**Background**
A university biomechatronics lab studies walking with people who cannot stand or step by themselves. It needs a full lower-body powered exoskeleton: a worn robot that carries itself and moves both legs at hip, knee and ankle. The wearer uses no crutches. A helper and an overhead hoist are always beside him.

**Goals**
- Wearers up to 190 cm and 90 kg. Hip to knee sets from 330 to 450 mm, knee to ankle from 380 to 460 mm.
- Stand on either leg, with the soles flat on a level floor while the weight moves across.
- Squat 150 mm deep and rise again.
- Hold a swinging leg 45° forward; the wearer's leg counts as 7 kg at the foot.
- Swing the knee at 180°/s.
- Know the torque at each powered joint to within 1 N·m.
- Mass: 47 kg.
- Parts and outside work: about €90,000 a robot.

**Constraints**
- Two robots a year.
- Supply: 48 V DC from a power unit that stands on the floor.
- Dry indoor use at room temperature, in the wearer's own shoes.
- It passes a doorway 900 mm wide while standing.
- The hoist lifts it by one hook, and takes over when power is off.
- Wearer and helper can each stop it. A stop or a power cut must let the wearer down slowly, not drop him.
- If he goes limp, the robot holds his trunk until the hoist's rope is taut.
- No hard edge or screw head may face the wearer.
- Leg lengths are set with hand tools between sessions, and any worn part can be changed in the lab.

**Design reasoning**

**1. What one leg has to carry**
I count 144 kg: the wearer and about 54 kg of robot, my estimate of the finished pieces.
- One leg: the load line runs up to 110 mm inboard of the sideways hip pivot. 1,410 N × 0.110 m = 155 N·m, before the leg's own weight.
- Squat: with shank at 30° and thigh at 40°, the knee stands 205 mm ahead of the ankle. About 118 kg lies above the knees: 577 N a knee × 0.205 m = 118 N·m. A 460 mm shank at the same angle makes it 577 × 0.230 = 133 N·m.
- Swing: a straight leg at 45° asks the hip for about 85 N·m, and for about 95 at its longest setting. The wearer's 7 kg alone takes 7 × 9.81 × 0.90 × sin 45° = 44 N·m.

**2. Eight powered joints, one actuator**
Each leg gets powered hip abduction, hip flexion, knee and ankle pitch. A larger drive for abduction would mean a second set of housings, spares and drawings for four units a year. The cost aim decides for one actuator, and the linkages adapt it.

It has a 1.25 N·m motor and a 100:1 strain wave gear: 125 N·m before losses, rated at 96, with a peak of 150. At 4,400 rpm the crank turns at about 265°/s.

**3. Motors beside the leg, not on the joints**
An actuator reaches 175 mm behind its mounting face. On the ankle axis, with its motor outboard, it would make the robot about 960 mm wide, too much for the door. Turned inboard, it would sit in the wearer's ankle. So the motors lie ahead of the thigh, behind the calf and behind the pelvis, and drive through cranks and push rods. The robot is then about 740 mm wide.
- Abduction: a 65 mm crank drives a 119 mm lever and multiplies torque by at least 1.83, so 175 N·m is continuous.
- Hip flexion: crank and lever are both 75 mm, a parallelogram. Both lean 15° forward, so at 75° of flexion the rod keeps an arm of 37.5 mm and carries 150 / 0.0375 = 4 kN. Upright, they would leave 19 mm and double that.
- Knee: a 95 mm crank and a 99 mm lever keep at least 96 N·m to 95° of flexion.
- Ankle: at least 117 N·m.

**4. Torque read from a spring**
Motor current is a poor measure behind a 100:1 gear, because friction hides the load. A flat 7075 spring between gear and crank twists 1.1° at rated torque. At 88 N·m a degree, a 23-bit encoder resolves 88 × 360 / 2²³ = 0.004 N·m. Pins in wider holes take over at about 1.8°, or 156 N·m.

A crossed roller bearing carries the rod's force and tilt, so neither crosses the spring.

**5. Joints that resist twist**
I estimate 205 N·m of twist at the hip fork in each one-leg stance, and 315 at worst. Every powered joint is a fork with a needle bearing in each cheek, 31.2 mm between centres: 205 / 0.0312 = 6.6 kN on each, before its share of the weight. Clamped hubs and inner rings make one stack on a 15 mm stainless shaft. In 6061-T6, single points on the edges of hip fork and lever may yield at 315 N·m. Both are therefore milled from 7075-T6, which is over 1.5 times as strong and costs more.

Rod ends sit on one-piece 42CrMo4 pins. At 4 kN the 8 mm journal sees 4,000 N × 4 mm / 50 mm³ = 320 MPa.

**6. Columns that change length but not angle**
A single round telescope would resist turning only by friction. I use two telescopes 68 mm apart, each a 25 mm carbon tube that slides in one of 28 mm. An M8 stud sets the length and a screwed jaw removes the play. Spare hole rows shorten the thigh further. The range is 316 to 459 mm at the thigh and 373 to 473 mm at the shank. Knee and ankle rods lengthen on studs to match.

**7. A sole that stays flat unpowered**
Powering ankle roll would add two actuators to a robot that is already too heavy. Each foot instead hinges on a 12 mm pin between two polyurethane buffers, 15° each way. The sole runs on 33 mm outboard of that pin, so the load comes down inside it and cannot tip it. Five force films a foot show where the weight is.

**8. Holding and stopping the wearer**
Four steel anchors take the shoulder straps. They bolt into ribs on the spine, each for 500 N and twice that in a snatch. A padded guard covers the abduction drives.

There is a stop switch on the chest and another on the back panel. The drives brake first; half a second later power drops and each motor is shorted, so loaded joints sink slowly. Holding brakes would add mass at eight places. The floor supply comes in by a tether, so no battery is carried.

**Making two a year**
- No moulds, castings or lay-up forms: two robots would not pay for them.
- Forks, levers and brackets: 6061-T6, but hip fork and hip lever 7075-T6; milled, with inside corners that suit a cutter.
- Housings and covers: 6061-T6, turned, then drilled.
- Spring, motor shaft and joint hubs: 7075-T6.
- Panel, back plate and guard: 5052 sheet, laser cut; only the panel is folded.
- Cuffs: 6061 sheet, laser cut and rolled, with countersunk screws under foam.
- Board clips: nylon powder printing.
- Bought: motors, gears, encoders, bearings, rod ends, carbon tubes, drives, safety parts and a body harness.

**Cables**
- Motor leads end in keyed plugs, so an actuator comes off as a unit.
- Cables cross the hip and knee near their flexion axes, where bending takes little length.
- Those that pass a telescope have a spare turn there.

**Assembly and service**
1. Build each actuator and run it on the bench.
2. Press bearings into forks, hubs into tongues, and pins into levers and cranks.
3. Bond the tubes, slide the columns together and lock them.
4. Build the pelvis on a stand; hang hip arms, thighs, shanks and feet on their shafts.
5. Mount the actuators. Put each rod on its lever's pin, then fit its crank and encoder.
6. Fit the cuffs, then panel, drives, ribs, back plate, guard and harness. Lay the cables, calibrate the torque readings, and test the stop circuit under the hoist.

**Check against the brief**
- Wearer of 190 cm and 90 kg, in his own shoes: the 90 kg are in the sums above; the fit is to be tested.
- Leg lengths: met, 316–459 and 373–473 mm. For a thigh under 362 mm, the plugs that lengthen its inner tubes must first be pulled out.
- One-leg stance: to be tested, and balance with it. The leg's own weight can bring the 155 N·m up to the 175 that abduction holds continuously; only its peak, above 270, leaves a margin. The abduction motors' heat in a held stance has to be measured.
- Flat soles: met from 10.5° inward to 19.5° outward of the leg; beyond that the sole tilts. A lifted foot should droop about 2°.
- Squat: only brief, and not shown yet. 118 N·m, or 133 with a 460 mm shank, lies above the knee's rating and below its 150 N·m peak, so it cannot be held. The control, which isn't in the model yet, must reckon the knee motors' heat from their current and raise him before the drives cut back; how long they last at 133 N·m is to be measured.
- Swinging leg: met with thigh and shank at 400 and 410 mm, 96 N·m against about 85. At the longest setting, about 95 leaves no margin, so how long the hip motor holds it is to be tested.
- Knee speed: met, 216°/s at its slowest with a 400 mm thigh, about 213 with one of 330. Abduction gives only about 119°/s, the price of its leverage.
- Torque within 1 N·m: resolution is ample; accuracy is to be tested. At abduction 1 N·m is only 1 / (2.22 × 88) = 0.005° of twist, so the encoder's error must be known first.
- Mass: missed. Pelvis 17.6 kg and two legs of 18.1 make about 54 kg. Smaller actuators would not hold the one-leg stance, so I ask the lab: may it weigh 54?
- Doorway: met, 740 mm.
- 48 V supply: met in voltage by motors, drives and converter. The current isn't shown: eight motors at full power, 576 W each, would draw 96 A before losses, and the feed is laid out for 80. The hardest movement's draw has to be worked out.
- Stop by wearer and by helper: met, a switch for each.
- Hoist: met for the robot, whose one eye is rated 340 kg. The straps are not meant to hang a person by, so a wearer who cannot stand also needs a body harness on the hook. Here that is every wearer, so each robot comes with one; whether it fits under pads and belt, and takes his weight before the shoulder straps do, is to be tried.
- Slow let-down and limp wearer: to be tested, once the sinking speed is worked out from the motors' resistance and torque constant.
- Nothing hard toward the wearer: missed in part. At cuffs and guard the screws are countersunk under liners and pads. The rivets at the cuffs' ends stand 3.4 mm out of the straps, in pockets of foam pads 7 mm thick. But rounded heads at the joints' inboard or front caps and round the back cushion, and the nuts of the lever pins face him uncovered. Soft caps must cover these heads and nuts; their room beside the cables at hip and knee has to be worked out. The cuffs' rims and the milled pieces beside his legs are still drawn with sharp edges, which must be rounded.
- Service: met; lengths are set with screws and nuts, and actuators unbolt. A worn tube is changed together with the pieces that it is bonded to.
- Cost: not costed; quotes must settle it. One actuator type, stock material and no tooling serve it.
- Weak spot, still open: the spring wears, and I plan to change it after 40,000 fully reversed rated loads. A fatigue test must confirm that number, and the lab must say whether the interval suits it.

The model that follows has no soft caps and no body harness yet. They, the measurement of the knee motors' heat, the trial of the body harness and every other test, sum and change left open above hold up its release; the mass waits only for the lab's answer.

design.py (build123d, millimetres) builds the pieces and their assembly, and ends with product, the parts list, where each made piece names the folder of its shop programs. Its other words: bodies: what moves as one, the first standing still; joins: how the copies of a body hold; joints: a tree, each at 0 in the pose drawn; stops: copies that meet at the end of a range; loops: pins that close a linkage; couples: gears, screws, belts and cables; cables: drawn only; order: each copy with the way it comes from, and how far; show: about six seconds of the product at work; bends: pressed aside as the other moves; carries: the load of its use; yearly: how many are made in a year; spec: the ratings, loads, sizes and flows of such a product; drives: what moves each axis; tools: tool points with their payload; balances: it walks, flies, swims or balances; tolerances: datums, sizes and fits that matter, by piece. Part 1 of 5:

FILE: design.py
"""A powered exoskeleton for both legs. Eight series elastic actuators drive hips, knees and ankles through cranks and rods."""
from collections import defaultdict
from contextlib import contextmanager
from math import acos, asin, atan2, cos, degrees, hypot, pi, radians, sin, sqrt, tan

from build123d import *


# ---------------------------------------------------------------- skeleton
# A leg has its own frame: origin in the hip, x outward, y backward, z up the column.
PIVOT_X, PIVOT_Y, PIVOT_Z = 110, 155, 905  # abduction pivot
HIP_OUT = 125                              # from that pivot to the plane of the column
THIGH, SHANK = 400, 410                    # as set for this wearer; they adjust from 316 to 459 and from 373 to 473
SPLAY = 4.5                                # both legs stand abducted by this angle
RANGES = {"hip abduction": (-10, 25), "hip flexion": (-20, 75), "knee": (0, 95), "ankle": (-25, 30)}  # from upright
OVERRUN = 1.2                              # degrees from the end of a range to the hard stop, at least

# ---------------------------------------------------------------- fits and threads
LEAD = 0.5                                 # lead-in chamfer
SLIP, PRESS, BOND = 0.04, 0.05, 0.1        # on the diameter: pilot play, interference of a joint hub, glue line
DOWEL_FIT = 0.02                           # a dowel is this tight in one piece, and slides into the other
DOWEL_POSITION, DOWEL_PLAY = 0.02, 0.02    # where several dowels go in at once: the zone that each hole lies in, and their play in the piece that slides on
HOUSING_FIT, JOURNAL_FIT, RING_PLAY = 0.02, 0.01, 0.02  # one ring of each bearing is tight, N7 or k6; the other slides in with this play
PITCH = {3: 0.5, 4: 0.7, 5: 0.8, 6: 1, 8: 1.25, 10: 1.5, 12: 1.75}
CORE = {3: 2.5, 4: 3.3, 5: 4.2, 6: 5, 8: 6.8, 12: 10.2}
CLEAR = {3: 3.4, 4: 4.5, 5: 5.5, 6: 6.6, 8: 9}
SUNK = {4: (4.8, 9), 5: (5.8, 11.2), 6: (6.6, 13.5)}  # hole and countersink for ISO 10642

# ---------------------------------------------------------------- actuator: z is its axis, 0 at the mounting face, the output at +z
OUTPUT_BEARING, MOTOR_BEARING, TAIL_BEARING = (55, 72, 9), (40, 52, 7), (17, 26, 5)  # 6811, 6808, 6803
CRANK_BEARING = (60, 76, 8)
SEAT_LIP_R, SEAT_FOOT_Z, FLOAT, WAVE_SPRING = 35.5, -13.5, 0.5, (22, 25.6, 0.8)
PRESSER_R, PRESSER_BORE_R, PRESSER_GAP, PRESSER_SEAT = 45.5, 34.6, 0.2, (6, 1.9)  # the front cover stands this gap clear of seat and bracket, so that its screws clamp the outer ring
RING_NUT, RING_NUT_R, RING_NUT_Z, RACE_SHOULDER_R, SPANNER_HOLE = (58, 1), 34, 3, 32.2, (2.5, 3)  # M58 x 1: it clamps the inner ring
CAP_BORE, CAP_STEP_Z, CAP_SECTOR = (14.5, 16.5), -8.5, 58  # the output cap's bore, and where its flange is cut away between the half rings
POCKET, REAR_POCKETS, ENCODER_POCKETS, HUB_POCKET = (27.5, 20, 7), ((90, 180, 270), 6), ((90, 270), 4), (8, 12)  # they save weight: radius, half angle, half width; angles and depth
CAP_RECESS, SHAFT_RECESS, CAP_POCKET = (23, CAP_STEP_Z, 11), (14, -106, -91), (21, 58, 6.5)  # hollows between the holes of both ends: radius, from, to; across the lobes: width, length, corner
FLANGE_R, PILOT_R, SPRING_ROOM_R, GEAR_FLANGE_R, MOTOR_FLANGE_R = 54, 38, 44.5, 50.5, 47
SPLINE_R, FLEX_R, STATOR_R, ROTOR_R, ROTOR_SEAT_R, COVER_PILOT_R = 42.5, 31, 38, 21.8, 17.5, 40  # size 25 gear, 76 motor
NOSE_R, HUB_PILOT_R, CRANK_HUB_R, FLEX_PILOT_R, WAVE_PILOT_R, SEAL_R = 27, 18, 28, 8, 10, 33
ENCODER_R, ENCODER_L, ENCODER_BORE_R, ENCODER_SHAFT_D, ENCODER_LEAD_Z = 19, 35, 8, 8, 28
COVER_Z, FLANGE_Z, FRONT_BEARING_Z, BACK_BEARING_Z = -6, -14, -11.5, -47
SPRING_Z, HUB_Z, FLEX_Z, FLEX_BOSS_Z, RING_SEAT_Z = -22, -34, -48, -52, -18
WAIST_Z, SEAL_Z, SPLINE_Z, SPLIT_Z, SPLINE_BACK_Z, WAVE_WEB_Z = -63, -68.6, -70, -72, -75, -74
SHAFT_Z, GEAR_FLANGE_Z, MOTOR_BEARING_Z, ROTOR_Z, STATOR_Z, ROTOR_END_Z, CLAMP_Z, WINDING_Z = -80, -81, -89, -98, -100, -116, -119, -120.5
MOTOR_FLANGE_Z, MOTOR_END_Z, REAR_FLANGE_Z, REAR_FLOOR_Z, TAIL_BEARING_Z, REAR_Z, ENCODER_PLATE_Z, MOTOR_ENCODER_Z = -103, -111, -118, -122, -127, -131, -137, -140
PLATE, ROD_Z, CRANK_Z, CRANK_TOP_Z, MOUNT_FLANGE_Z, OUTPUT_ENCODER_Z = 8, 20, 28, 38, 42, 50
ENCODER_WALL, SHAFT_IN_ENCODER, DEFLECTION_SEAT_D = 4, 12, 4.1
COUPLING_Z, COUPLING_T, COUPLING_ROOM = 4.5, 0.4, 6.5  # the spring plate that an encoder's case hangs on
NECK_R, NECK_Z, NECK_BLEND, BARREL_BLEND = 33, (-83, -89), 2.5, 3
HUB_COLLAR_R, HUB_SCREW_Z = 7, 6           # an encoder's hub and its set screw, from the encoder's face
SPRING_R, RING_R, THIN_RING_R, RING_GAP, LOBE_R, LOBE_END_R, NECK, SLIT_R, SPOKE_RELIEF, RING_SECTOR = 42.5, 32, 40.5, 5, 27, 6, 10, 2.8, (20, 0.5), 55
# The spring is a wearing part: under 50 N m it lasts, but reversed at the rated torque it is changed after 40,000 steps.
SPOKE_WAIST, WAIST_AT, SPOKE_FLARE_R = 3, 49, 235  # the spokes taper all the way to the ring, evenly stressed, and give 88 N m a degree
LOBE_PIN_D, OVERLOAD_D, OVERLOAD_DEPTH = 6, 7.3, 8.5  # the lobes' pins stand in wider holes of the cap, and take the torque past 1.8 degrees of twist, before the spokes yield
LOBE_HEAD_ROOM = (10.3, 5.5)               # in the cap, for the heads of the lobes' screws, which swing with the twist
RATIO, RATED, PEAK, SPEED = 100, 96, 150, 265  # N m and degrees a second at the crank; the drives limit the peak to the spring's linear range


def polar(r, angle, centre=(0, 0)):
    return (centre[0] + r * cos(radians(angle)), centre[1] + r * sin(radians(angle)))


def ring(r, count, start=0, centre=(0, 0)):
    return [polar(r, start + 360 * k / count, centre) for k in range(count)]


def grid(us, vs):
    return [(u, v) for u in us for v in vs]


MOUNT_HOLES, GEAR_FLANGE_HOLES, REAR_HOLES, ENCODER_PLATE_HOLES = ring(50.5, 6), ring(47.5, 6), ring(43.5, 6, 30), ring(29, 4, 45)
SPLINE_HOLES, FLEX_HOLES, WAVE_HOLES, ROTOR_HOLES = ring(38.5, 12, 15), ring(13.5, 6), ring(14.5, 4, 45), ring(14, 3)
LOBE_HOLES, LOBE_PINS, FLEX_PINS = [polar(21, half + a) for half in (0, 180) for a in (36, -36)], ring(21, 2), ring(13.5, 2, 90)
SPRING_PIN, SPRING_PIN_BORE = (5, 16), 2.6  # ISO 8748: two grip hub flange and flexspline, and give where the bought cup's holes stray; alone they bear 270 N m
RING_HOLES = [polar(36, half + a) for half in (0, 180) for a in (-46, -14, 14, 46)]
CRANK_HOLES, CRANK_PINS, ENCODER_HOLES = ring(23, 6, 30), ring(23, 2), ring(12.5, 2, 90)
CRANK_DOWEL_HOLE = 5 + SLIP                # the pilot centres the crank, so its two dowels have the pilot's play
RING_PINS, SEAT_HOLES, SEAT_COUNTERBORE = ring(37, 2, 30), ring(50, 2, 90), (6, 3.2)
PRESSER_HOLES, SPANNER_HOLES = ring(41.5, 8), ring(31.5, 4)
LEAD_HOLE, LEAD_HOLE_D, DRIVER_FLUTE_D = (28, 0), 8, 6.5
MOTOR_THREAD, MOTOR_PLUG = (12, 1), (22, 18)  # IEC 61076-2, M12 x 1; where the lead leaves the plug

# ---------------------------------------------------------------- joints: a fork with two bearings, a tongue with the shaft
JOINT_BEARING, NEEDLE_RACE_D, THRUST_WASHER = (15, 28, 13), 20, (33.2, 43, 1)  # NA4902: it bears the 7 kN that one leg's stance puts on it
JOINT_BORE = JOINT_BEARING[1] - 0.04       # R7 in aluminium; the bearing has C3 clearance
FORK, GAP, TONGUE, EYE_R, CAP_D, CAP_T = 40, 18.2, 16, 24, 26, 3
HUB_D, HUB_RIM, SHOULDER_D, SHAFT_SHORT = 30, (33, 0.8), 19, 0.2  # two hubs of hard aluminium in each tongue; the shaft ends short of the caps, so that they clamp
HUB_CLOSURE = 0.02                         # a hub's bore closes by this as it is pressed in, and is bored so much larger
STACK, HUB_GAP, RAMP = 18, 3, 2            # across the hubs' shoulders, which slide into the gap on their ramps; the hubs stop on their rims, this far apart
STOP_R, STOP_D, STOP_WALL, HIP_STOP = 27, 8, 6.5, (40.5, 0)  # stop pins
PIN_D, TIP_R, ROD_D, ROD_END_L = 8, 12, 14, 42
BALL_W, BALL_D, BALL_FLAT_D, ROD_END_W = 8, 13, 10.2, 6  # ISO 12240-4, series E, size 8
ROD_END_REACH = {"hip abduction": 30, "hip flexion": 23}  # from the pin to the barrel; the hip's two rod ends screw out by 7 each for the deeper setting, and still hold by 12
LONG_ROD_END, LONG_ROD_STUD, LONG_ROD_THREAD = (36, 12.5, 16), 85, 66  # SI8: reach, shank, thread. Each of two studs screws out by 50, and still holds by 12
BARRELS = {"knee": 210, "ankle": 188}      # with them the rods reach from 298 to 400 and from 276 to 378 between the pins, for every length of thigh and shank
FACE = TONGUE / 2                          # the leg actuators' mounting face lies this far outboard of the column
ROD_X = FACE + ROD_Z                       # plane of the rods
# A rod end sits on the plain journal of a one-piece pin. The pin's shank is pressed in, and a nut of its own draws its flange down, which takes the rod's moment.
# At the hip's peak of 4 kN the journal sees 320 MPa, and 22 kN from the lever's nut, 12 from the crank's, keep the flanges shut
LEVER_PIN = dict(shank=12, m=10, flange=23, grip=TONGUE, rise=ROD_X - TONGUE / 2)
CRANK_PIN = dict(shank=10, m=8, flange=20, grip=CRANK_TOP_Z - CRANK_Z, rise=CRANK_Z - ROD_Z)
PIN_THREADS, PLAIN_WASHERS = {8: 13, 10: 16}, {8: (8.4, 16, 1.6), 10: (10.5, 20, 2)}  # the length for washer and nut; ISO 7089
BRACKET_R, HIP_NECK = 56, (12, 110, 150, 195)  # the hip bracket's neck: its thickness, where it starts to flare, with what radius, and where its two horns end

# ---------------------------------------------------------------- linkages: actuator and pins, from the joint that they drive
ABDUCTION_CRANK, SHORT_CRANK, LONG_CRANK, HIP_LEAN = 65, 75, 95, 15
ABDUCTOR, ABDUCTOR_CRANK, ABDUCTOR_PIN = (-34, 115), 45, (95, 72)       # (x, z); the crank's angle. It gears down 1.8 times and more, for the stance on one leg
HIP_DRIVE, HIP_CRANK = (235, 0), 90 + HIP_LEAN                          # (y, z)
HIP_PIN = polar(SHORT_CRANK, HIP_CRANK)
KNEE_DRIVE, KNEE_CRANK, KNEE_PIN = (-158, THIGH - 100), 150, (-91, 38)  # the motor clears a thigh of 600 girth; a lever as long as the crank keeps the torque up in a squat
ANKLE_DRIVE, ANKLE_CRANK, ANKLE_PIN = (130, SHANK - 125), -10, (90, -18)

# ---------------------------------------------------------------- pelvis and hip arms
BEAM_R, BEAM_GAP_X, BEAM_POCKET = 25, 67, (72, 32, 17)  # behind the wearer
SPINE_W, SPINE_FOOT_W, SPINE_T, SPINE_TOP, MAST_BOARD_Z = 44, 120, 20, 890, 845
EYE_RING, EYE_THREAD = (80, 50), (12, 20)  # lifting eye: outside and inside; thread and its length
BEAM_HOLES, SPINE_BRACKET_HOLES = grid((-48, 48), (-13, 13)), grid((0,), (85, 145))
SPINE_SCREWS, MIDDLE_RIB_Z, PANEL_RIB_Z = (-12, 12), 470, 670  # heights from the pivots
GUARD_POSTS, PANEL_POSTS = grid(SPINE_SCREWS, (100,)), grid(SPINE_SCREWS, (208,))
SPINE_WINDOWS, SPINE_WINDOW_W = ((246, 342), (356, 452), (488, 563), (577, 652), (730, 818)), 18
POST_D, POST_L = 16, 32
RIB_T, RIB_ROOT, RIB_END, RIB_CHORD = 12, 24, (16, 10), 7  # cross ribs take the straps' pull and a blow on the stop button to the spine
RIB_WINDOW_R = (8.5, 3)                    # at the window's two ends; the wide one stays clear of the spine's screws
ARM_H, ARM_ROWS, WIDTH_HOLES, DEPTH_HOLES = 44, (-11, 11), (52, 68, 84, 100), (88, 102, 116, 130)  # the spare holes set the hips wider and deeper; deeper, only the fork moves, and the actuator stays with the corner
WIDTH_SET, DEPTH_SET, DEPTH_SCREWS = WIDTH_HOLES[:3:2], DEPTH_HOLES[:3:2], grid(DEPTH_HOLES[:3], ARM_ROWS)
HIP_GAP_Y, HIP_FORK_Y, ARM_FRONT_Y, HIP_TAIL_Y, CORNER_T, CORNER_X = 54, 76, 79, 140, 14, 42
HIP_NOTCHES = ((63, 11), (71, 16))         # (y, z): the floor of the gap falls back in steps, so that the lever meets its stop pin and not the fork
FORK_BLEND_R, BLEND_ROOM = 6.5, (4, 1.5)   # the fork's shoulders blend into its tail; corner and bracket stand clear of that, this far along and this deep
SENSOR_SIZE, SENSOR_HOLES = (50, 34, 16), grid((-20, 20), (0,))

# ---------------------------------------------------------------- columns: heights from the hip or from the knee
TUBE_Y, OUTER_TUBE, INNER_TUBE = 34, (28, 25.1), (25, 22)
CAP_R, BOSS_R, SOCKET, BOSS_H, BOSS_SOCKET = 19, 16, 24, 26, 22
LEVER_EYE_R, LEVER_ROOT_R = 30, 18         # the hip lever's eye, which the hubs pry on in the stance on one leg, and the root of its arm
STEM_W, STEM_TOP, STEM_END, STEM_CORNER_R, STEM_T = 64, -70, -104, 8, 20
STEM_SCREWS, STEM_PINS, STEM_ROWS = (-9.5, 9.5), (-23, 23), (-78, -96, -114, -132)  # the spare rows shorten the thigh by 18 or 36; the tubes do the rest
STEM_PIN_PLAY = 0.06                       # with it the lever's four dowels slip into any two rows of cap and bracket
THIGH_CAP_Z, THIGH_CAP_H, THIGH_COLLAR_Z, THIGH_CLAMP_Z, THIGH_CLIP_Z = -140, 28, -268, -236, -251
SHANK_CAP_Z, SHANK_CAP_H, SHANK_COLLAR_Z, CALF_CLAMP_Z, SHANK_CLIP_Z = -60, 30, -256, -140, (-117, -217)
COLLAR_TOP, COLLAR_STEP, COLLAR_BOTTOM, COLLAR_R, COLLAR_WAIST = 12, -2, -16, 17, 25  # from the ends of the outer tubes
JAW_X, JAW_GAP, JAW_SCREWS = (7, 19), 1, grid((-18, 18), (-9.5,))
THIGH_INNER_L, SHANK_INNER_L, THIGH_STUD_L, SHANK_STUD_L, STUD_DEPTH = 166, 250, 155, 205, 12
# A plug lengthens each inner tube of the thigh: the tubes then overlap by 122 as set and by 63 at 459. For a thigh under 362 the plugs are pulled out
EXTENSION_L, EXTENSION_SPIGOT, EXTENSION_BORE, EXTENSION_RING, RING_GROOVE, RING_GROOVE_Z = 46, 60, 18, (20, 1), (20.3, 1.4), -52
CLAMP_WINDOW_D, FORK_HOLLOW = 22, 36       # between the tubes, to save weight: a clamp's window, the depth of the knee fork's bore
TIE, TIE_Z = (2.5, 1, 5, 22), (-178, -202)  # cable ties on the shank's front tube: width, thickness, head, tail
KNEE_RISE, KNEE_EYE_R, KNEE_CHEEK_R = 38, 36, 34
KNEE_STOP = polar(STOP_R, 270 - RANGES["knee"][1] / 2)
ANKLE_RISE, ANKLE_EYE_R, ANKLE_CHEEK_R, ANKLE_GAP_Z, ANKLE_BASE_Z = 15, 23, 22, -28, -52
LUG_Y, LUG_END_Y, LUG_ROWS = 63, 72, (-9, 9)
CLAMP_H, CALF_CLAMP_H = 20, 30
CLIP_H, CLIP_X, CLIP_HOLES = 8, 24, grid((-12, 12), (0,))
HIP_BOARD_AT, THIGH_BOARD_Y, STANDOFF_L = (-61, -77), 38, 8
CABLE_CLIP, CABLE_CLIP_WALL = (12, 28, 11), 1.5
POWER_D, BUS_D, LEAD_D, SOLE_CABLE_D, SOLE_LEAD_D = 6.5, 5, 3.5, 1.5, 1  # cables; the sole's is flat, with six cores
SERVICE_LOOP, THIGH_LOOP_Z, SHANK_LOOP_Z = (22, 8), -345, -335  # spare cable beside each telescope: radius and pitch of its turn
LEG_BOARD, LINK_BOARD, BOARD_T, BOARD_HOLE_D = (134, 60), (66, 34), 1.6, 3.2
LINK_ENCODER_V, LINK_BUS_V, LEG_SOLE_V = -8, 9, 18  # plugs across the ends of the boards

# ---------------------------------------------------------------- feet
CLEVIS_HOLES, CLEVIS_T, CLEVIS_W, CLEVIS_RIB, EAR_R = grid((-12, 12), (-34, -46)), 12, 60, 6, 13
ROLL_PIVOT, ROLL, ROLL_WALL = (-49, -42), 15, 27  # (x, z) from the ankle; degrees each way; the clevis's wall reaches this far above and below the pivot
ROLL_PIN, ROLL_BUSH = (12, 10, 16), (14, 12, 20, 1)  # ISO 7379: shoulder, thread, its length; the bush's outside and length, its flange
FOOT_RAISED = {"hip flexion": 25, "knee": 50, "ankle": 25}  # the sole rolls by itself only off the floor; on it, it rolls with the hip
BUFFER, BUFFER_AT, BUFFER_ROOM_D, BUFFER_SQUEEZE = (15, 20), 18, 18, 0.8  # two buffers of 240 N/mm level the foot: in swing it droops by 2 degrees
FOOT_X, FOOT_W, HEEL_Y, TOE_Y, FOOT_END_R = 186, 110, 125, -185, 44
SOLE_T, SOLE_PLATE_T, SOLE_PAD_T, FILM_T, SOLE_SENSOR = 4, 2, 2, 0.5, 40
OUTRIGGER = (100, 46, 22)                  # reach, half length, radius of its corners and blends: the sole runs on under the post and 33 past the roll pin, so that the leg's load can't tip it
SOLE_SENSORS, SOLE_GUIDES, GUIDE_D, GUIDE_RIM = grid((-24, 24), (-148, 88)) + [(77, 0)], grid((-36, 36), (-112, 50)), 8, (13, 1.5)
SOLE_WINDOW, SOLE_HEAD_ROOM = (-28, 28, -95, 35, 15), 16
SOLE_PLUG, SOLE_PLUG_Y = (9, 36, 10), -50
FOOT_Z = SOLE_T + SOLE_PLATE_T + SOLE_PAD_T + FILM_T
FOOT_POST_X, FOOT_POST_T, FOOT_POST_L, FOOT_POST_H, FOOT_POST_HOLES = 253, 22, 80, 12, grid((0,), (-31, 31))
TOE_STRAP = (-125, 61)                     # place along the foot, height
# Two instep straps rise from the plate's edges, cross, pass the ankle and close behind the heel, where the heel strap holds them down to the plate.
INSTEP_AT, INSTEP_RISE, INSTEP_TILT, INSTEP_SLANT, ANKLE_W = {"loop": -82, "hook": -98}, 14, 35, 42, 84
HEEL_WRAP, INSTEP_TAIL, HEEL_EYE = {"loop": 150, "hook": 125}, (10, 60, 50), (6.5, 35, 32)  # degrees; radius, angle and length of the free end, and of the heel strap's sewn eye

# ---------------------------------------------------------------- cuffs and harness
ARM_D, ARM_WALL, ARM_X, ARM_Y, ARM_BEND_R, ARM_END_X, ARM_START_Y = 16, 3, -28, -98, 32, -175, 36
ARM_HOLES, ARM_BOSS, ARM_SLIT = (-14, -4, 6, 16, 26), (-41, -14, 26), 4.5  # two screws pass through the arm; the spare holes set the cuff 10 forward or back
ARM_SCREWS = ARM_HOLES[1::2]
CUFF_X, CUFF_BOSS, CUFF_BOSS_T, CUFF_EAR_T, CLAMP_GAP = -107, (42, 36), 12, 7, 1
CUFF_EARS, CUFF_CAP_HOLES, CUFF_SET_SCREWS = grid((-18, 18), (32, -26)), grid((-14, 14), (-12, 12)), grid((-7, 7), (0,))
CUFF_BACKING, CUFF_BACKING_HOLES = (40, 76, 8), grid((-12, 12), (31, -25))
# A shell is round but for a flat that faces its mount. Arcs run from the inside round the front.
SHIN_CUFF = dict(r=62, wall=3, high=90, arc=(-168, 35), facing=-90, corner=28, turn=52, strap=38, rivets=(-11, 11))
THIGH_CUFF = dict(r=84, wall=4, high=106, arc=(-95, 58), facing=0, corner=40, turn=36, strap=76, rivets=(-28, 0, 28))
THIGH_CUFF_AT, CUFF_LEAD, CUFF_LINER_T = (-137, -20, -267), 5, 5
WASHERS = {4: (4.3, 12, 1)}                # ISO 7093
STRAP_LAP, HOOK_LAP, STRAP_END, RIVET_D, RIVET_PAD_T = 24, 80, 9, 4, 7
WEB_T, PAD_T, WEBBING, BELT_W, SHOULDER_W, HIP_PAD_W, TAIL_W = 1.5, 5, 25, 38, 60, 90, 20
BACK_T, PANEL_T, GUARD_T, CUSHION_T, BACK_PAD_T, LINER_T = 2, 2, 5, 20, 3, 6
SPINE_Y = PIVOT_Y + FORK / 2
BACK_Y, PANEL_Y = SPINE_Y - POST_L - BACK_T, SPINE_Y + SPINE_T + POST_L       # front faces
BELT_Z, BELT_Y, BUCKLE, BUCKLE_BAR_D, EYE_SLOPE = 1100, -92, (76, 48, 11), 4, 30
BELT_TAILS, HEM = {"Left": (30, 215), "Right": (30, 140)}, 12  # from the buckle to the fold, and from there down
LADDER_T, LADDER_AT, LADDER_SPAN = 9, 52, 18  # a ladder lock's thickness; its place on the webbing; from its sewn bar to its running one
# After a stop the wearer may sag into the harness with 500 N at each strap's end, twice that in a snatch. So each end is an eye, sewn round the bar of a steel anchor
# that is bolted into a rib, and the two belts are sewn to each other behind the guard. One who can't stand by himself also wears a body harness on the hoist's hook.
SEWN, BELT_SEWN, ANCHOR_H, ANCHOR_T, ANCHOR_BOLT, ANCHOR_L = 38, 60, 4.5, 3, 15, 24
GUARD_Y, GUARD_Z, GUARD_W = 110, (988, 1145), (206, 136)  # it keeps the wearer's back off the abduction encoders and cranks
BELT_NOTCH_X, GUARD_WINDOW = 52, (-32, 32, 1022, 1112, 15)  # the belt lies in a notch of each edge
SHOULDER_AT, SHOULDER_LEAN = (128, 1505), 10
PANEL_W, PANEL_Z, BACK_PAD_Z = 460, (1095, 1650), (1160, 1585)
PANEL_FLANGE, PANEL_BEND_R, PANEL_NOTCH = 20, 2, 10  # the sides are folded back, the lower edge forward
BACK_TOP, BACK_WINDOWS, BACK_WINDOW = 1640, grid((-80, 80), (1262, 1488)), (120, 185, 20)

# ---------------------------------------------------------------- on the back of the panel, (x, z)
DRIVE_SIZE, DRIVE_X, DRIVE_ROWS, DRIVE_HOLES = (115, 76, 27), 135, (1160, 1255, 1350, 1445), grid((-52, 52), (0,))
PANEL_UNITS = {"Contactor": ((0, 1525), (56, 44, 48)), "Fuse block": ((0, 1400), (64, 120, 34)), "Converter": ((0, 1616), (70, 44, 20)), "Signal block": ((0, 1240), (64, 120, 30)),
               "Control fuse": ((-70, 1614), (24, 40, 24)), "Precharge relay": ((-54, 1525), (36, 44, 30)), "Safety relay": ((90, 1550), (45, 70, 40)), "Shunt regulator": ((-135, 1525), (110, 44, 28))}
FOOT_LUG, LUG_T, CLINCH_D = 12, 3, 4.2     # each unit stands on two lugs
SOCKET_AT, SOCKET_BOX, SOCKET_D, SOCKET_HOLES = (-155, 1612), (66, 60, 62), 52, grid((-39, 39), (-20, 20))  # it opens upward, toward the hoist
STOP_BUTTON_AT, STOP_BUTTON_D = (165, 1605), 22
PANEL_VENTS = grid((-54, 54), (1225, 1400))
BLOCK_WINDOW = (40, 90, 8)                 # each terminal block covers a window, which saves weight
CHEST_STOP, CHEST_STOP_AT, CHEST_STOP_HOLES = (34, 40, 22), 28, (-11, 11)  # the wearer's own stop switch, this far down the straight of either shoulder pad, under his hand

TOP = (Align.CENTER, Align.CENTER, Align.MAX)


# ================================================================ drawing aids
def across(axis, at, outward=1):
    """The plane square to an axis. Points on it are (y, z), (x, z) or (x, y); outward is the way that its face looks."""
    return {"x": Plane.YZ.offset(at), "y": Plane.XZ.offset(-at), "z": Plane.XY.offset(at)}[axis], outward * (-1 if axis == "y" else 1)


def holes(face, spots, d, depth, lead=0):
    """Holes from a face into the piece that is being built, with a lead-in."""
    plane, out = face
    with Locations(plane), Locations(*spots), Locations(Rot(90 - 90 * out, 0, 0)):
        Cylinder(d / 2, depth, align=TOP, mode=Mode.SUBTRACT)
        if lead:
            Cone(d / 2 - lead, d / 2 + lead, 2 * lead, align=TOP, mode=Mode.SUBTRACT)


def sunk_hole(m, depth):
    """A countersunk hole, down from the place that is current."""
    hole, head = SUNK[m]
    Cylinder(hole / 2, depth, align=TOP, mode=Mode.SUBTRACT)
    Cone(hole / 2, head / 2, (head - hole) / 2, align=TOP, mode=Mode.SUBTRACT)


def blind_threads(face, spots, m, depth):
    holes(face, spots, m, depth)
    holes(face, spots, CORE[m], depth + 3 * PITCH[m])


def outline(*circles):
    """The face inside a belt that runs counter-clockwise round circles (u, v, r); a negative r is a hollow curve."""
    tangents = []
    for (u0, v0, r0), (u1, v1, r1) in zip(circles, circles[1:] + circles[:1]):
        way = atan2(v1 - v0, u1 - u0) - asin((r1 - r0) / hypot(u1 - u0, v1 - v0))
        tangents.append((Vector(u0 + r0 * sin(way), v0 - r0 * cos(way)), Vector(u1 + r1 * sin(way), v1 - r1 * cos(way))))
    edges = []
    for (a, b), (c, _) in zip(tangents, tangents[1:] + tangents[:1]):
        edges.append(Edge.make_line(a, b))
        if (c - b).length > 1e-6:
            edges.append(Edge.make_tangent_arc(b, b - a, c))
    return Face(Wire(edges))


def blended(*faces, r):
    """Faces joined into one, with a cutter's radius in each sharp corner."""
    face = faces[0].fuse(*faces[1:]).clean().faces()[0] if faces[1:] else faces[0]
    sharp = []
    for corner in face.vertices():
        a, b = [e.tangent_at(0 if (e @ 0 - Vector(corner)).length < 1e-4 else 1) for e in face.edges() if min((e @ t - Vector(corner)).length for t in (0, 1)) < 1e-4]
        if a.cross(b).length > 0.02:
            sharp.append(corner)
    return face.fillet_2d(r, sharp) if sharp else face


def disc(u, v, r):
    return Face(Wire.make_circle(r, Plane((u, v, 0))))


def polygon(*points):
    return Face(Wire.make_polygon([Vector(*p) for p in points]))


def oblong(u0, u1, v0, v1, r=0):
    face = polygon((u0, v0), (u1, v0), (u1, v1), (u0, v1))
    return blended(face, r=r) if r else face


def slab(face, axis, low, high, mode=Mode.ADD):
    """Extrudes a face along an axis, from low to high."""
    extrude(across(axis, low)[0] * face.faces()[0], amount=high - low, dir={"x": (1, 0, 0), "y": (0, 1, 0), "z": (0, 0, 1)}[axis], mode=mode)


def chamfered(profile):
    """The corners of a turned section (r, z), with a chamfer where a third number gives one; a negative one is a blend's radius."""
    points = []
    for before, corner, after in zip(profile[-1:] + profile, profile, profile[1:] + profile[:1]):
        if len(corner) == 2 or corner[2] < 0:
            points.append(corner[:2])
            continue
        for r, z, *_ in (before, after):
            share = corner[2] / hypot(r - corner[0], z - corner[1])
            points.append((corner[0] + (r - corner[0]) * share, corner[1] + (z - corner[1]) * share))
    return points


def lathe_section(profile):
    face = polygon(*chamfered(profile))
    for r, z, size in (corner for corner in profile if corner[2:] and corner[2] < 0):
        face = face.fillet_2d(-size, [face.vertices().sort_by_distance((r, z))[0]])
    return face


def turned(profile):
    revolve(Plane.XZ * lathe_section(profile), Axis.Z)


def recess(r, low, high):
    """A groove that widens a bore."""
    slab(disc(0, 0, r), "z", low, high, Mode.SUBTRACT)


def sleeve(bore, outside, z0, z1, edge=0.3):
    return [(bore / 2, z0, edge), (outside / 2, z0, edge), (outside / 2, z1, edge), (bore / 2, z1, edge)]


def walk(start, heading, runs, side=0):
    """Follows straights and bends (length, radius, angle to the left). Gives the edges of a line that runs beside them, and where they end."""
    here, edges = Vector(*start), []
    for length, radius, angle in runs:
        way, left = Vector(*polar(1, heading)), Vector(*polar(1, heading + 90))
        if length:
            edges.append(Edge.make_line(here + left * side, here + left * side + way * length))
        here += way * length
        if angle:
            turn = radius if angle > 0 else -radius
            centre = here + left * turn
            edges.append(Edge.make_three_point_arc(*(centre + Vector(*polar(side - turn, heading + 90 + angle * t)) for t in (0, 0.5, 1))))
            heading += angle
            here = centre + Vector(*polar(-turn, heading + 90))
    return edges, here


def band(start, heading, runs, thickness, width, **_):
    """A strap that lies along straights and bends in the XY plane, its width along z."""
    left, right = (walk(start, heading, runs, side * thickness / 2)[0] for side in (1, -1))
    ends = [Edge.make_line(left[0] @ 0, right[0] @ 0), Edge.make_line(left[-1] @ 1, right[-1] @ 1)]
    slab(Face(Wire([*left, *right, *ends])), "z", -width / 2, width / 2)


def housing_r(bearing, tight=False):
    return (bearing[1] + (-HOUSING_FIT if tight else RING_PLAY)) / 2


def journal_r(bearing, tight=False):
    return (bearing[0] + (JOURNAL_FIT if tight else -RING_PLAY)) / 2


def stop_slot(start, end):
    """The curved slot that a stop pin runs in."""
    return Face(Wire([Edge.make_circle(STOP_R, start_angle=start, end_angle=end)]).offset_2d(STOP_D / 2 + round(STOP_R * radians(OVERRUN), 1)))


def pockets(angles, low, high):
    r, half, width = POCKET
    for angle in angles:
        slab(outline((*polar(r, angle - half), width), (*polar(r, angle + half), width)), "z", low, high, Mode.SUBTRACT)


def reamed(axis, thickness, spots, d):
    """A fitting hole through a plate, led in from both faces."""
    for side in (1, -1):
        holes(across(axis, side * thickness / 2, side), spots, d, thickness, LEAD)


def actuator_seat(axis, centre):
    reamed(axis, PLATE, [centre], 2 * PILOT_R)
    holes(across(axis, PLATE / 2), [(centre[0] + v, centre[1] - u) for u, v in MOUNT_HOLES], CLEAR[4], PLATE)


# ================================================================ actuator
BEARING_TOP_Z = FRONT_BEARING_Z + CRANK_BEARING[2]
SEAT_TOP_Z = BEARING_TOP_Z - PRESSER_GAP
FRONT_COVER = [(PRESSER_BORE_R, 2, LEAD), (PILOT_R - SLIP / 2, 2, LEAD), (PILOT_R - SLIP / 2, -PRESSER_GAP), (PRESSER_R - SLIP / 2, -PRESSER_GAP, 0.3), (PRESSER_R - SLIP / 2, BEARING_TOP_Z, LEAD),
               (PRESSER_BORE_R, BEARING_TOP_Z, LEAD)]


def make_front_cover():
    """Eight screws draw it down on the crank bearing's outer ring."""
    with BuildPart() as cover:
        turned(FRONT_COVER)
        holes(across("z", 0), PRESSER_HOLES, CLEAR[3], -BEARING_TOP_Z)
        holes(across("z", 0), PRESSER_HOLES, *PRESSER_SEAT)
    return cover.part


BEARING_SEAT = [(SEAT_LIP_R, SEAT_FOOT_Z, 0.3), (SPRING_ROOM_R - SLIP / 2, SEAT_FOOT_Z, LEAD), (SPRING_ROOM_R - SLIP / 2, COVER_Z), (FLANGE_R, COVER_Z, LEAD), (FLANGE_R, 0, LEAD), (PRESSER_R, 0, 0.3), (PRESSER_R, SEAT_TOP_Z),
                (housing_r(CRANK_BEARING, tight=True), SEAT_TOP_Z, LEAD), (housing_r(CRANK_BEARING, tight=True), FRONT_BEARING_Z), (SEAT_LIP_R, FRONT_BEARING_Z)]


def make_bearing_seat():
    """The crank bearing is pressed in up to its lip; its flange is clamped between gear housing and bracket."""
    with BuildPart() as seat:
        turned(BEARING_SEAT)
        holes(across("z", 0), MOUNT_HOLES, CLEAR[4], -COVER_Z)
        holes(across("z", 0), SEAT_HOLES, CLEAR[3], -COVER_Z)
        holes(across("z", 0), SEAT_HOLES, *SEAT_COUNTERBORE)
        holes(across("z", SEAT_TOP_Z), PRESSER_HOLES, 3, SEAT_TOP_Z - SEAT_FOOT_Z)
    return seat.part


RING_NUT_THREAD_Z = BEARING_TOP_Z + 1.5 * RING_NUT[1]  # below it the nut is bored clear of the thread's run-out


def ring_nut_profile(bore):
    clear = RING_NUT[0] / 2 + 0.3
    return [(clear, BEARING_TOP_Z), (RACE_SHOULDER_R, BEARING_TOP_Z), (RING_NUT_R, BEARING_TOP_Z + 1), (RING_NUT_R, RING_NUT_Z, 0.3), (RING_NUT[0] / 2, RING_NUT_Z), (bore / 2, RING_NUT_Z - LEAD),
            (bore / 2, RING_NUT_THREAD_Z + LEAD), (clear, RING_NUT_THREAD_Z)]


def make_ring_nut():
    with BuildPart() as nut:
        turned(ring_nut_profile(RING_NUT[0]))
        holes(across("z", RING_NUT_Z), SPANNER_HOLES, *SPANNER_HOLE)
    return nut.part


GEAR_HOUSING = [(SPRING_ROOM_R, COVER_Z, LEAD), (FLANGE_R, COVER_Z, LEAD), (FLANGE_R, FLANGE_Z, LEAD), (47, FLANGE_Z), (47, -39, 1), (39, -39), (39, -50, LEAD), (36, -50), (36, WAIST_Z),
                (GEAR_FLANGE_R, WAIST_Z, LEAD), (GEAR_FLANGE_R, SPLIT_Z, LEAD), (SPLINE_R, SPLIT_Z, LEAD), (SPLINE_R, SPLINE_Z), (SEAL_R + 0.8, SPLINE_Z, 0.2), (SEAL_R + 0.8, SEAL_Z), (SEAL_R + 0.1, SEAL_Z),
                (SEAL_R + 0.1, BACK_BEARING_Z - FLOAT), (housing_r(OUTPUT_BEARING), BACK_BEARING_Z - FLOAT), (housing_r(OUTPUT_BEARING), -36, LEAD), (SPRING_ROOM_R, -36)]


def make_gear_housing():
    with BuildPart() as housing:
        turned(GEAR_HOUSING)
        holes(across("z", COVER_Z), MOUNT_HOLES, 4, COVER_Z - FLANGE_Z)
        holes(across("z", COVER_Z), SEAT_HOLES, 3, COVER_Z - FLANGE_Z)
        holes(across("z", SPLIT_Z, -1), GEAR_FLANGE_HOLES + SPLINE_HOLES, 3, WAIST_Z - SPLIT_Z)
    return housing.part


MOTOR_HOUSING = [(SPLINE_R, SPLIT_Z, LEAD), (GEAR_FLANGE_R, SPLIT_Z, LEAD), (GEAR_FLANGE_R, GEAR_FLANGE_Z, LEAD), (44, GEAR_FLANGE_Z), (44, NECK_Z[0], LEAD),
                 (NECK_R, NECK_Z[0], -NECK_BLEND), (NECK_R, NECK_Z[1], -NECK_BLEND), (41, NECK_Z[1], -BARREL_BLEND), (41, MOTOR_FLANGE_Z, -NECK_BLEND),
                 (MOTOR_FLANGE_R, MOTOR_FLANGE_Z, LEAD), (MOTOR_FLANGE_R, MOTOR_END_Z, LEAD), (COVER_PILOT_R - SLIP / 2, MOTOR_END_Z), (COVER_PILOT_R - SLIP / 2, MOTOR_END_Z - 2, LEAD),
                 (STATOR_R, MOTOR_END_Z - 2, LEAD), (STATOR_R, STATOR_Z), (37, STATOR_Z), (37, -92), (housing_r(MOTOR_BEARING, tight=True), -92, LEAD),
                 (housing_r(MOTOR_BEARING, tight=True), MOTOR_BEARING_Z + MOTOR_BEARING[2]), (24, MOTOR_BEARING_Z + MOTOR_BEARING[2]), (24, SHAFT_Z), (SPLINE_R, SHAFT_Z)]


def make_motor_housing():
    with BuildPart() as housing:
        turned(MOTOR_HOUSING)
        holes(across("z", SPLIT_Z), GEAR_FLANGE_HOLES, CLEAR[3], SPLIT_Z - GEAR_FLANGE_Z)
        holes(across("z", MOTOR_END_Z, -1), REAR_HOLES, 3, MOTOR_FLANGE_Z - MOTOR_END_Z)
        holes(across("z", MOTOR_END_Z, -1), GEAR_FLANGE_HOLES, DRIVER_FLUTE_D, MOTOR_FLANGE_Z - MOTOR_END_Z)  # flutes for a straight driver
    return housing.part


REAR_COVER = [(11, TAIL_BEARING_Z - WAVE_SPRING[2]), (housing_r(TAIL_BEARING), TAIL_BEARING_Z - WAVE_SPRING[2]), (housing_r(TAIL_BEARING), REAR_FLOOR_Z, LEAD), (STATOR_R + 0.2, REAR_FLOOR_Z), (STATOR_R + 0.2, MOTOR_END_Z - 2.5), (COVER_PILOT_R, MOTOR_END_Z - 2.5),
              (COVER_PILOT_R, MOTOR_END_Z, LEAD), (MOTOR_FLANGE_R, MOTOR_END_Z, LEAD), (MOTOR_FLANGE_R, REAR_FLANGE_Z, LEAD), (40.2, REAR_FLANGE_Z), (40.2, -124, LEAD), (37, -124), (37, REAR_Z, LEAD),
              (HUB_PILOT_R, REAR_Z, LEAD), (HUB_PILOT_R, REAR_Z + 2), (11, REAR_Z + 2)]


def make_rear_cover():
    with BuildPart() as cover:
        turned(REAR_COVER)
        holes(across("z", MOTOR_END_Z), REAR_HOLES, CLEAR[3], MOTOR_END_Z - REAR_FLANGE_Z)
        holes(across("z", MOTOR_END_Z), GEAR_FLANGE_HOLES, DRIVER_FLUTE_D, MOTOR_END_Z - REAR_FLANGE_Z)
        holes(across("z", REAR_Z, -1), ENCODER_PLATE_HOLES, 3, REAR_FLOOR_Z - REAR_Z)
        holes(across("z", REAR_Z, -1), [LEAD_HOLE], LEAD_HOLE_D, REAR_FLOOR_Z - REAR_Z)
        pockets(REAR_POCKETS[0], REAR_FLOOR_Z - REAR_POCKETS[1], REAR_FLOOR_Z)
    return cover.part


ENCODER_PLATE = [(ENCODER_BORE_R, MOTOR_ENCODER_Z, LEAD), (ENCODER_R, MOTOR_ENCODER_Z, LEAD), (ENCODER_R, ENCODER_PLATE_Z), (37, ENCODER_PLATE_Z, LEAD), (37, REAR_Z, LEAD), (HUB_PILOT_R - SLIP / 2, REAR_Z),
                 (HUB_PILOT_R - SLIP / 2, REAR_Z + 1.5, LEAD), (16, REAR_Z + 1.5), (16, MOTOR_ENCODER_Z + ENCODER_WALL), (ENCODER_BORE_R, MOTOR_ENCODER_Z + ENCODER_WALL)]


def make_encoder_plate():
    with BuildPart() as plate:
        turned(ENCODER_PLATE)
        holes(across("z", REAR_Z), ENCODER_PLATE_HOLES, CLEAR[3], REAR_Z - ENCODER_PLATE_Z)
        holes(across("z", REAR_Z), [LEAD_HOLE], MOTOR_THREAD[0], REAR_Z - ENCODER_PLATE_Z)
        holes(across("z", MOTOR_ENCODER_Z, -1), ENCODER_HOLES, CLEAR[3], ENCODER_WALL)
        holes(across("x", -37, -1), [(0, MOTOR_ENCODER_Z + HUB_SCREW_Z)], CLEAR[3], 37)  # the way to the hub's set screw
        pockets(ENCODER_POCKETS[0], REAR_Z - ENCODER_POCKETS[1], REAR_Z)
    return plate.part


MOTOR_SHAFT = [(WAVE_PILOT_R, SHAFT_Z, LEAD), (journal_r(MOTOR_BEARING), SHAFT_Z, LEAD), (journal_r(MOTOR_BEARING), MOTOR_BEARING_Z), (21.5, MOTOR_BEARING_Z), (21.5, ROTOR_Z), (ROTOR_SEAT_R - SLIP / 2, ROTOR_Z),
               (ROTOR_SEAT_R - SLIP / 2, ROTOR_END_Z, LEAD), (9.75, ROTOR_END_Z), (9.75, REAR_FLOOR_Z), (journal_r(TAIL_BEARING, tight=True), REAR_FLOOR_Z), (journal_r(TAIL_BEARING, tight=True), TAIL_BEARING_Z, LEAD),
               ((ENCODER_SHAFT_D - SLIP) / 2, TAIL_BEARING_Z), ((ENCODER_SHAFT_D - SLIP) / 2, MOTOR_ENCODER_Z - SHAFT_IN_ENCODER, LEAD), (0, MOTOR_ENCODER_Z - SHAFT_IN_ENCODER), (0, -110), (WAVE_PILOT_R, -110)]


def make_motor_shaft():
    with BuildPart() as shaft:
        turned(MOTOR_SHAFT)
        recess(*SHAFT_RECESS)
        blind_threads(across("z", SHAFT_Z), WAVE_HOLES, 3, 7.5)
        blind_threads(across("z", ROTOR_END_Z, -1), ROTOR_HOLES, 3, 6.5)
    return shaft.part


ROTOR_CLAMP = sleeve(20, 42, CLAMP_Z, ROTOR_END_Z)


def make_rotor_clamp():
    with BuildPart() as clamp:
        turned(ROTOR_CLAMP)
        holes(across("z", ROTOR_END_Z), ROTOR_HOLES, CLEAR[3], ROTOR_END_Z - CLAMP_Z)
    return clamp.part


HUB_FLANGE = [(0, HUB_Z - HUB_POCKET[1]), (HUB_POCKET[0], HUB_Z - HUB_POCKET[1]), (HUB_POCKET[0], HUB_Z), (30, HUB_Z, LEAD),
              (30, BACK_BEARING_Z + OUTPUT_BEARING[2]), (journal_r(OUTPUT_BEARING, tight=True), BACK_BEARING_Z + OUTPUT_BEARING[2]), (journal_r(OUTPUT_BEARING, tight=True), FLEX_Z, LEAD),
              (FLEX_PILOT_R - SLIP / 2, FLEX_Z), (FLEX_PILOT_R - SLIP / 2, FLEX_Z - 3, LEAD), (0, FLEX_Z - 3)]


def make_hub_flange():
    wide, deep = SPOKE_RELIEF
    with BuildPart() as hub:
        turned(HUB_FLANGE)
        slab(oblong(-wide / 2, wide / 2, -SPRING_R, SPRING_R), "z", HUB_Z - deep, HUB_Z, Mode.SUBTRACT)  # the spokes bend clear of the flange
        holes(across("z", HUB_Z), LOBE_HOLES + FLEX_HOLES, 5, HUB_Z - FLEX_Z)
        holes(across("z", HUB_Z), LOBE_PINS, LOBE_PIN_D - DOWEL_FIT, HUB_Z - FLEX_Z, 0.3)
        holes(across("z", HUB_Z - deep), FLEX_PINS, SPRING_PIN[0], HUB_Z - deep - FLEX_Z, 0.3)
    return hub.part

def make_torsion_spring():
    """Two lobes take the gear's torque, two flared spokes bend, two half rings pass it on."""
    u, v = LOBE_HOLES[0]
    with BuildPart() as spring:
        slab(disc(0, 0, SPRING_R), "z", HUB_Z, SPRING_Z)
        lobe = outline((u, -v, LOBE_END_R), (LOBE_R - 12, 0, 12), (u, v, LOBE_END_R))
        room = disc(0, 0, RING_R) + (disc(0, 0, THIN_RING_R) - polygon((0, 0), polar(80, -RING_SECTOR), polar(80, RING_SECTOR)))
        flares = [disc(SPOKE_WAIST / 2 + SPOKE_FLARE_R, y, SPOKE_FLARE_R) for y in (WAIST_AT, -WAIST_AT)]
        half = (room & (flares[0] + flares[1])) - lobe - oblong(0, u, -NECK / 2, NECK / 2)
        window = blended(half.faces()[0], r=SLIT_R) + oblong(RING_R - 1, SPRING_R + 1, -RING_GAP / 2, RING_GAP / 2)  # the slits are as wide as a cutter
        for angle in (0, 180):
            slab(window.faces()[0].rotate(Axis.Z, angle), "z", HUB_Z, SPRING_Z, Mode.SUBTRACT)
        top, thickness = across("z", SPRING_Z), SPRING_Z - HUB_Z
        holes(top, LOBE_HOLES, CLEAR[5], thickness)
        holes(top, RING_HOLES, 4, thickness)
        holes(top, LOBE_PINS, LOBE_PIN_D + DOWEL_PLAY, thickness, 0.3)
        holes(top, RING_PINS, 5 + DOWEL_PLAY, thickness, 0.3)
        holes(top, [(0, 0)], DEFLECTION_SEAT_D, thickness, 0.3)
    return spring.part


CAP_RELIEF_Z = SPRING_Z + SPOKE_RELIEF[1]
OUTPUT_CAP = [(CAP_BORE[1], CRANK_Z + 3, 0.3), (HUB_PILOT_R - SLIP / 2, CRANK_Z + 3, LEAD), (HUB_PILOT_R - SLIP / 2, CRANK_Z), (NOSE_R, CRANK_Z, LEAD), (NOSE_R, RING_NUT_Z + LEAD),
              (RING_NUT[0] / 2, RING_NUT_Z + LEAD, 0.7), (RING_NUT[0] / 2, BEARING_TOP_Z - LEAD), (journal_r(CRANK_BEARING), BEARING_TOP_Z - LEAD, LEAD), (journal_r(CRANK_BEARING), FRONT_BEARING_Z),
              (RACE_SHOULDER_R, FRONT_BEARING_Z), (RACE_SHOULDER_R, FLANGE_Z), (SPRING_R, FLANGE_Z, LEAD), (SPRING_R, SPRING_Z, 0.3), (RING_R, SPRING_Z), (RING_R, CAP_RELIEF_Z),
              (CAP_BORE[0], CAP_RELIEF_Z, LEAD), (CAP_BORE[0], CAP_STEP_Z), (CAP_BORE[1], CAP_STEP_Z)]


def make_output_cap():
    """It touches the spring only where the half rings are screwed and dowelled to it."""
    wide, long, corner = CAP_POCKET
    with BuildPart() as cap:
        turned(OUTPUT_CAP)
        recess(*CAP_RECESS)
        slab(oblong(-wide / 2, wide / 2, -long / 2, long / 2, corner), "z", SPRING_Z, FLANGE_Z, Mode.SUBTRACT)
        for half in (0, 180):
            slab(polygon((0, 0), polar(80, half + RING_SECTOR - 1), polar(80, half + 181 - RING_SECTOR)), "z", SPRING_Z, CAP_RELIEF_Z, Mode.SUBTRACT)
            sector = polygon((0, 0), polar(80, half + CAP_SECTOR), polar(80, half + 180 - CAP_SECTOR)) - disc(0, 0, RACE_SHOULDER_R + 0.3)
            slab(blended(sector.faces()[0], r=6.5), "z", SPRING_Z, FLANGE_Z, Mode.SUBTRACT)
        flange, underside = across("z", FLANGE_Z), across("z", CAP_RELIEF_Z, -1)
        holes(flange, RING_HOLES, CLEAR[4], FLANGE_Z - SPRING_Z)
        holes(flange, RING_HOLES, 7.5, FLANGE_Z - RING_SEAT_Z)
        holes(flange, RING_PINS, 5 - DOWEL_FIT, FLANGE_Z - SPRING_Z, 0.3)
        holes(underside, LOBE_HOLES, *LOBE_HEAD_ROOM)
        holes(underside, LOBE_PINS, OVERLOAD_D, OVERLOAD_DEPTH, 0.3)
        holes(underside, LOBE_PINS, OVERLOAD_D - 0.2, OVERLOAD_DEPTH + 2)
        blind_threads(across("z", CRANK_Z), CRANK_HOLES, 4, 13)
        holes(across("z", CRANK_Z), CRANK_PINS, 5 - DOWEL_FIT, 8, 0.3)
        holes(across("z", CRANK_Z), CRANK_PINS, 4.8, 10)
    return cap.part


DEFLECTION_SHAFT = [(0, HUB_Z + 1), ((DEFLECTION_SEAT_D + DOWEL_FIT) / 2, HUB_Z + 1, LEAD), ((DEFLECTION_SEAT_D + DOWEL_FIT) / 2, SPRING_Z), (ENCODER_SHAFT_D / 2, SPRING_Z),
                    (ENCODER_SHAFT_D / 2, CRANK_TOP_Z), ((ENCODER_SHAFT_D - SLIP) / 2, CRANK_TOP_Z), ((ENCODER_SHAFT_D - SLIP) / 2, OUTPUT_ENCODER_Z + SHAFT_IN_ENCODER, LEAD), (0, OUTPUT_ENCODER_Z + SHAFT_IN_ENCODER)]


def make_deflection_shaft():
    """It carries only the encoder's hub; in aluminium it grows with the spring that it is pressed into, and with the cap"""
    with BuildPart() as shaft:
        turned(DEFLECTION_SHAFT)
    return shaft.part


ENCODER_MOUNT = [(ENCODER_BORE_R, OUTPUT_ENCODER_Z, LEAD), (ENCODER_R, OUTPUT_ENCODER_Z, LEAD), (ENCODER_R, MOUNT_FLANGE_Z), (CRANK_HUB_R, MOUNT_FLANGE_Z, LEAD), (CRANK_HUB_R, CRANK_TOP_Z, LEAD),
                 (HUB_PILOT_R - SLIP / 2, CRANK_TOP_Z), (HUB_PILOT_R - SLIP / 2, CRANK_TOP_Z - 3, LEAD), (16, CRANK_TOP_Z - 3), (16, OUTPUT_ENCODER_Z - ENCODER_WALL), (ENCODER_BORE_R, OUTPUT_ENCODER_Z - ENCODER_WALL)]


def make_encoder_mount():
    with BuildPart() as mount:
        turned(ENCODER_MOUNT)
        holes(across("z", MOUNT_FLANGE_Z), CRANK_HOLES, CLEAR[4], MOUNT_FLANGE_Z - CRANK_TOP_Z)
        holes(across("z", OUTPUT_ENCODER_Z), ENCODER_HOLES, CLEAR[3], ENCODER_WALL)
        holes(across("x", ENCODER_R), [(0, OUTPUT_ENCODER_Z - HUB_SCREW_Z)], CLEAR[3], ENCODER_R)  # the way to the hub's set screw
    return mount.part


def crank(length):
    thickness = CRANK_TOP_Z - CRANK_Z
    with BuildPart() as arm:
        slab(outline((0, 0, CRANK_HUB_R), (length, 0, TIP_R)), "z", CRANK_Z, CRANK_TOP_Z)
        slab(outline((CRANK_HUB_R + 12, 0, 4.5), (length - TIP_R - 9, 0, 4.5)), "z", CRANK_Z, CRANK_TOP_Z, Mode.SUBTRACT)
        top = across("z", CRANK_TOP_Z)
        for face in (top, across("z", CRANK_Z, -1)):
            holes(face, [(0, 0)], 2 * HUB_PILOT_R, thickness, LEAD)
            holes(face, CRANK_PINS, CRANK_DOWEL_HOLE, thickness, 0.3)
            holes(face, [(length, 0)], CRANK_PIN["shank"], thickness, LEAD)
        holes(top, CRANK_HOLES, CLEAR[4], thickness)
    return arm.part


def make_abduction_crank():
    return crank(ABDUCTION_CRANK)


def make_short_crank():
    return crank(SHORT_CRANK)


def make_long_crank():
    return crank(LONG_CRANK)


# ---------------------------------------------------------------- bought for the actuator
def make_stator():
    r = ROTOR_R + 0.5
    with BuildPart() as stator:
        turned(sleeve(2 * r, 2 * STATOR_R - SLIP, STATOR_Z - 15, STATOR_Z))
        for angle in range(0, 360, 30):
            coil = outline((*polar(r + 5.5, angle), 4.5), (*polar(STATOR_R - 7.5, angle), 6))
            slab(coil, "z", WINDING_Z, STATOR_Z + 6.5)
    return stator.part


def make_rotor():
    with BuildPart() as rotor:
        turned(sleeve(2 * ROTOR_SEAT_R, 2 * ROTOR_R, ROTOR_END_Z, ROTOR_Z))
        with Locations((0, 0, ROTOR_Z)), PolarLocations(ROTOR_R, 14):
            Box(3, 1, ROTOR_Z - ROTOR_END_Z, align=TOP, mode=Mode.SUBTRACT)
    return rotor.part


def make_circular_spline():
    r, bore = SPLINE_R - SLIP / 2, FLEX_R + 0.4
    with BuildPart() as spline:
        turned([(bore, SPLINE_Z + 3), (SEAL_R, SPLINE_Z + 3, 0.3), (SEAL_R, SPLINE_Z), (r, SPLINE_Z, 0.3), (r, SPLINE_BACK_Z, 0.3), (34, SPLINE_BACK_Z), (34, SHAFT_Z + 1), (bore, SHAFT_Z + 1)])
        holes(across("z", SPLINE_Z), SPLINE_HOLES, CLEAR[3], SPLINE_Z - SPLINE_BACK_Z)
    return spline.part


def make_flexspline():
    with BuildPart() as cup:
        turned([(FLEX_PILOT_R, FLEX_Z), (19, FLEX_Z), (19, FLEX_Z - 1), (FLEX_R, FLEX_Z - 1, 0.6), (FLEX_R, SHAFT_Z + 2), (FLEX_R - 0.6, SHAFT_Z + 2), (FLEX_R - 0.6, FLEX_Z - 1.7, 0.3),
                (19, FLEX_Z - 1.7), (19, FLEX_BOSS_Z), (FLEX_PILOT_R, FLEX_BOSS_Z)])
        holes(across("z", FLEX_Z), FLEX_HOLES, CLEAR[5], FLEX_Z - FLEX_BOSS_Z)
        holes(across("z", FLEX_Z), FLEX_PINS, SPRING_PIN[0], FLEX_Z - FLEX_BOSS_Z)
    return cup.part


def make_wave_generator():
    r, pilot = FLEX_R - 0.8, WAVE_PILOT_R - SLIP / 2
    with BuildPart() as wave:
        turned([(5, WAVE_WEB_Z), (20, WAVE_WEB_Z), (20, SPLINE_Z + 1), (r, SPLINE_Z + 1, LEAD), (r, SHAFT_Z + 2, LEAD), (21.5, SHAFT_Z + 2), (21.5, SHAFT_Z), (pilot, SHAFT_Z), (pilot, SHAFT_Z - 3, LEAD), (5, SHAFT_Z - 3)])
        holes(across("z", WAVE_WEB_Z), WAVE_HOLES, CLEAR[3], WAVE_WEB_Z - SHAFT_Z)
    return wave.part


def make_encoder_case():
    """The case stands clear of its mount, on a spring plate with two tapped feet: it follows the shaft, and only turning is held."""
    with BuildPart() as case:
        turned([(ENCODER_R - 1.5, 0.5), (ENCODER_R, 0.5, LEAD), (ENCODER_R, ENCODER_L, 1), (0, ENCODER_L), (0, 16.2), (6.1, 16.2), (6.1, COUPLING_ROOM), (ENCODER_R - 1.5, COUPLING_ROOM)])
        turned(sleeve(18, 32, COUPLING_Z, COUPLING_Z + COUPLING_T, 0.1))
        for u, v in ENCODER_HOLES:
            slab(disc(u, v, 3), "z", 0, COUPLING_Z)
            slab(disc(v, u, 3), "z", COUPLING_Z + COUPLING_T, COUPLING_ROOM)
        holes(across("z", 0, -1), ENCODER_HOLES, 3, COUPLING_Z + COUPLING_T)
        slab(disc(0, ENCODER_LEAD_Z, 4), "x", ENCODER_R - 2, ENCODER_R + 3)
    return case.part


def make_encoder_hub():
    with BuildPart() as hub:
        turned([(ENCODER_SHAFT_D / 2, -HUB_SCREW_Z - 3, 0.3), (HUB_COLLAR_R, -HUB_SCREW_Z - 3, 0.3), (HUB_COLLAR_R, -2), (6, -2), (6, 16), (0, 16), (0, SHAFT_IN_ENCODER + 2), (ENCODER_SHAFT_D / 2, SHAFT_IN_ENCODER + 2)])
        holes(across("x", -HUB_COLLAR_R, -1), [(0, -HUB_SCREW_Z)], 3, HUB_COLLAR_R)
    return hub.part


def make_motor_socket():
    with BuildPart() as socket:
        turned([(0, -5), (MOTOR_THREAD[0] / 2, -5, LEAD), (MOTOR_THREAD[0] / 2, 11, LEAD), (0, 11)])
        slab(hexagon(14), "z", 0, 3)
    return socket.part


def make_motor_plug():
    (long, high), r = MOTOR_PLUG, MOTOR_THREAD[0] / 2
    with BuildPart() as plug:
        turned([(r, 4), (7.5, 4, LEAD), (7.5, 12, LEAD), (r, 12), (r, high + r, 2), (0, high + r), (0, 11.5), (r, 11.5)])
        slab(disc(0, high, r - 1), "x", 0, long)
    return plug.part
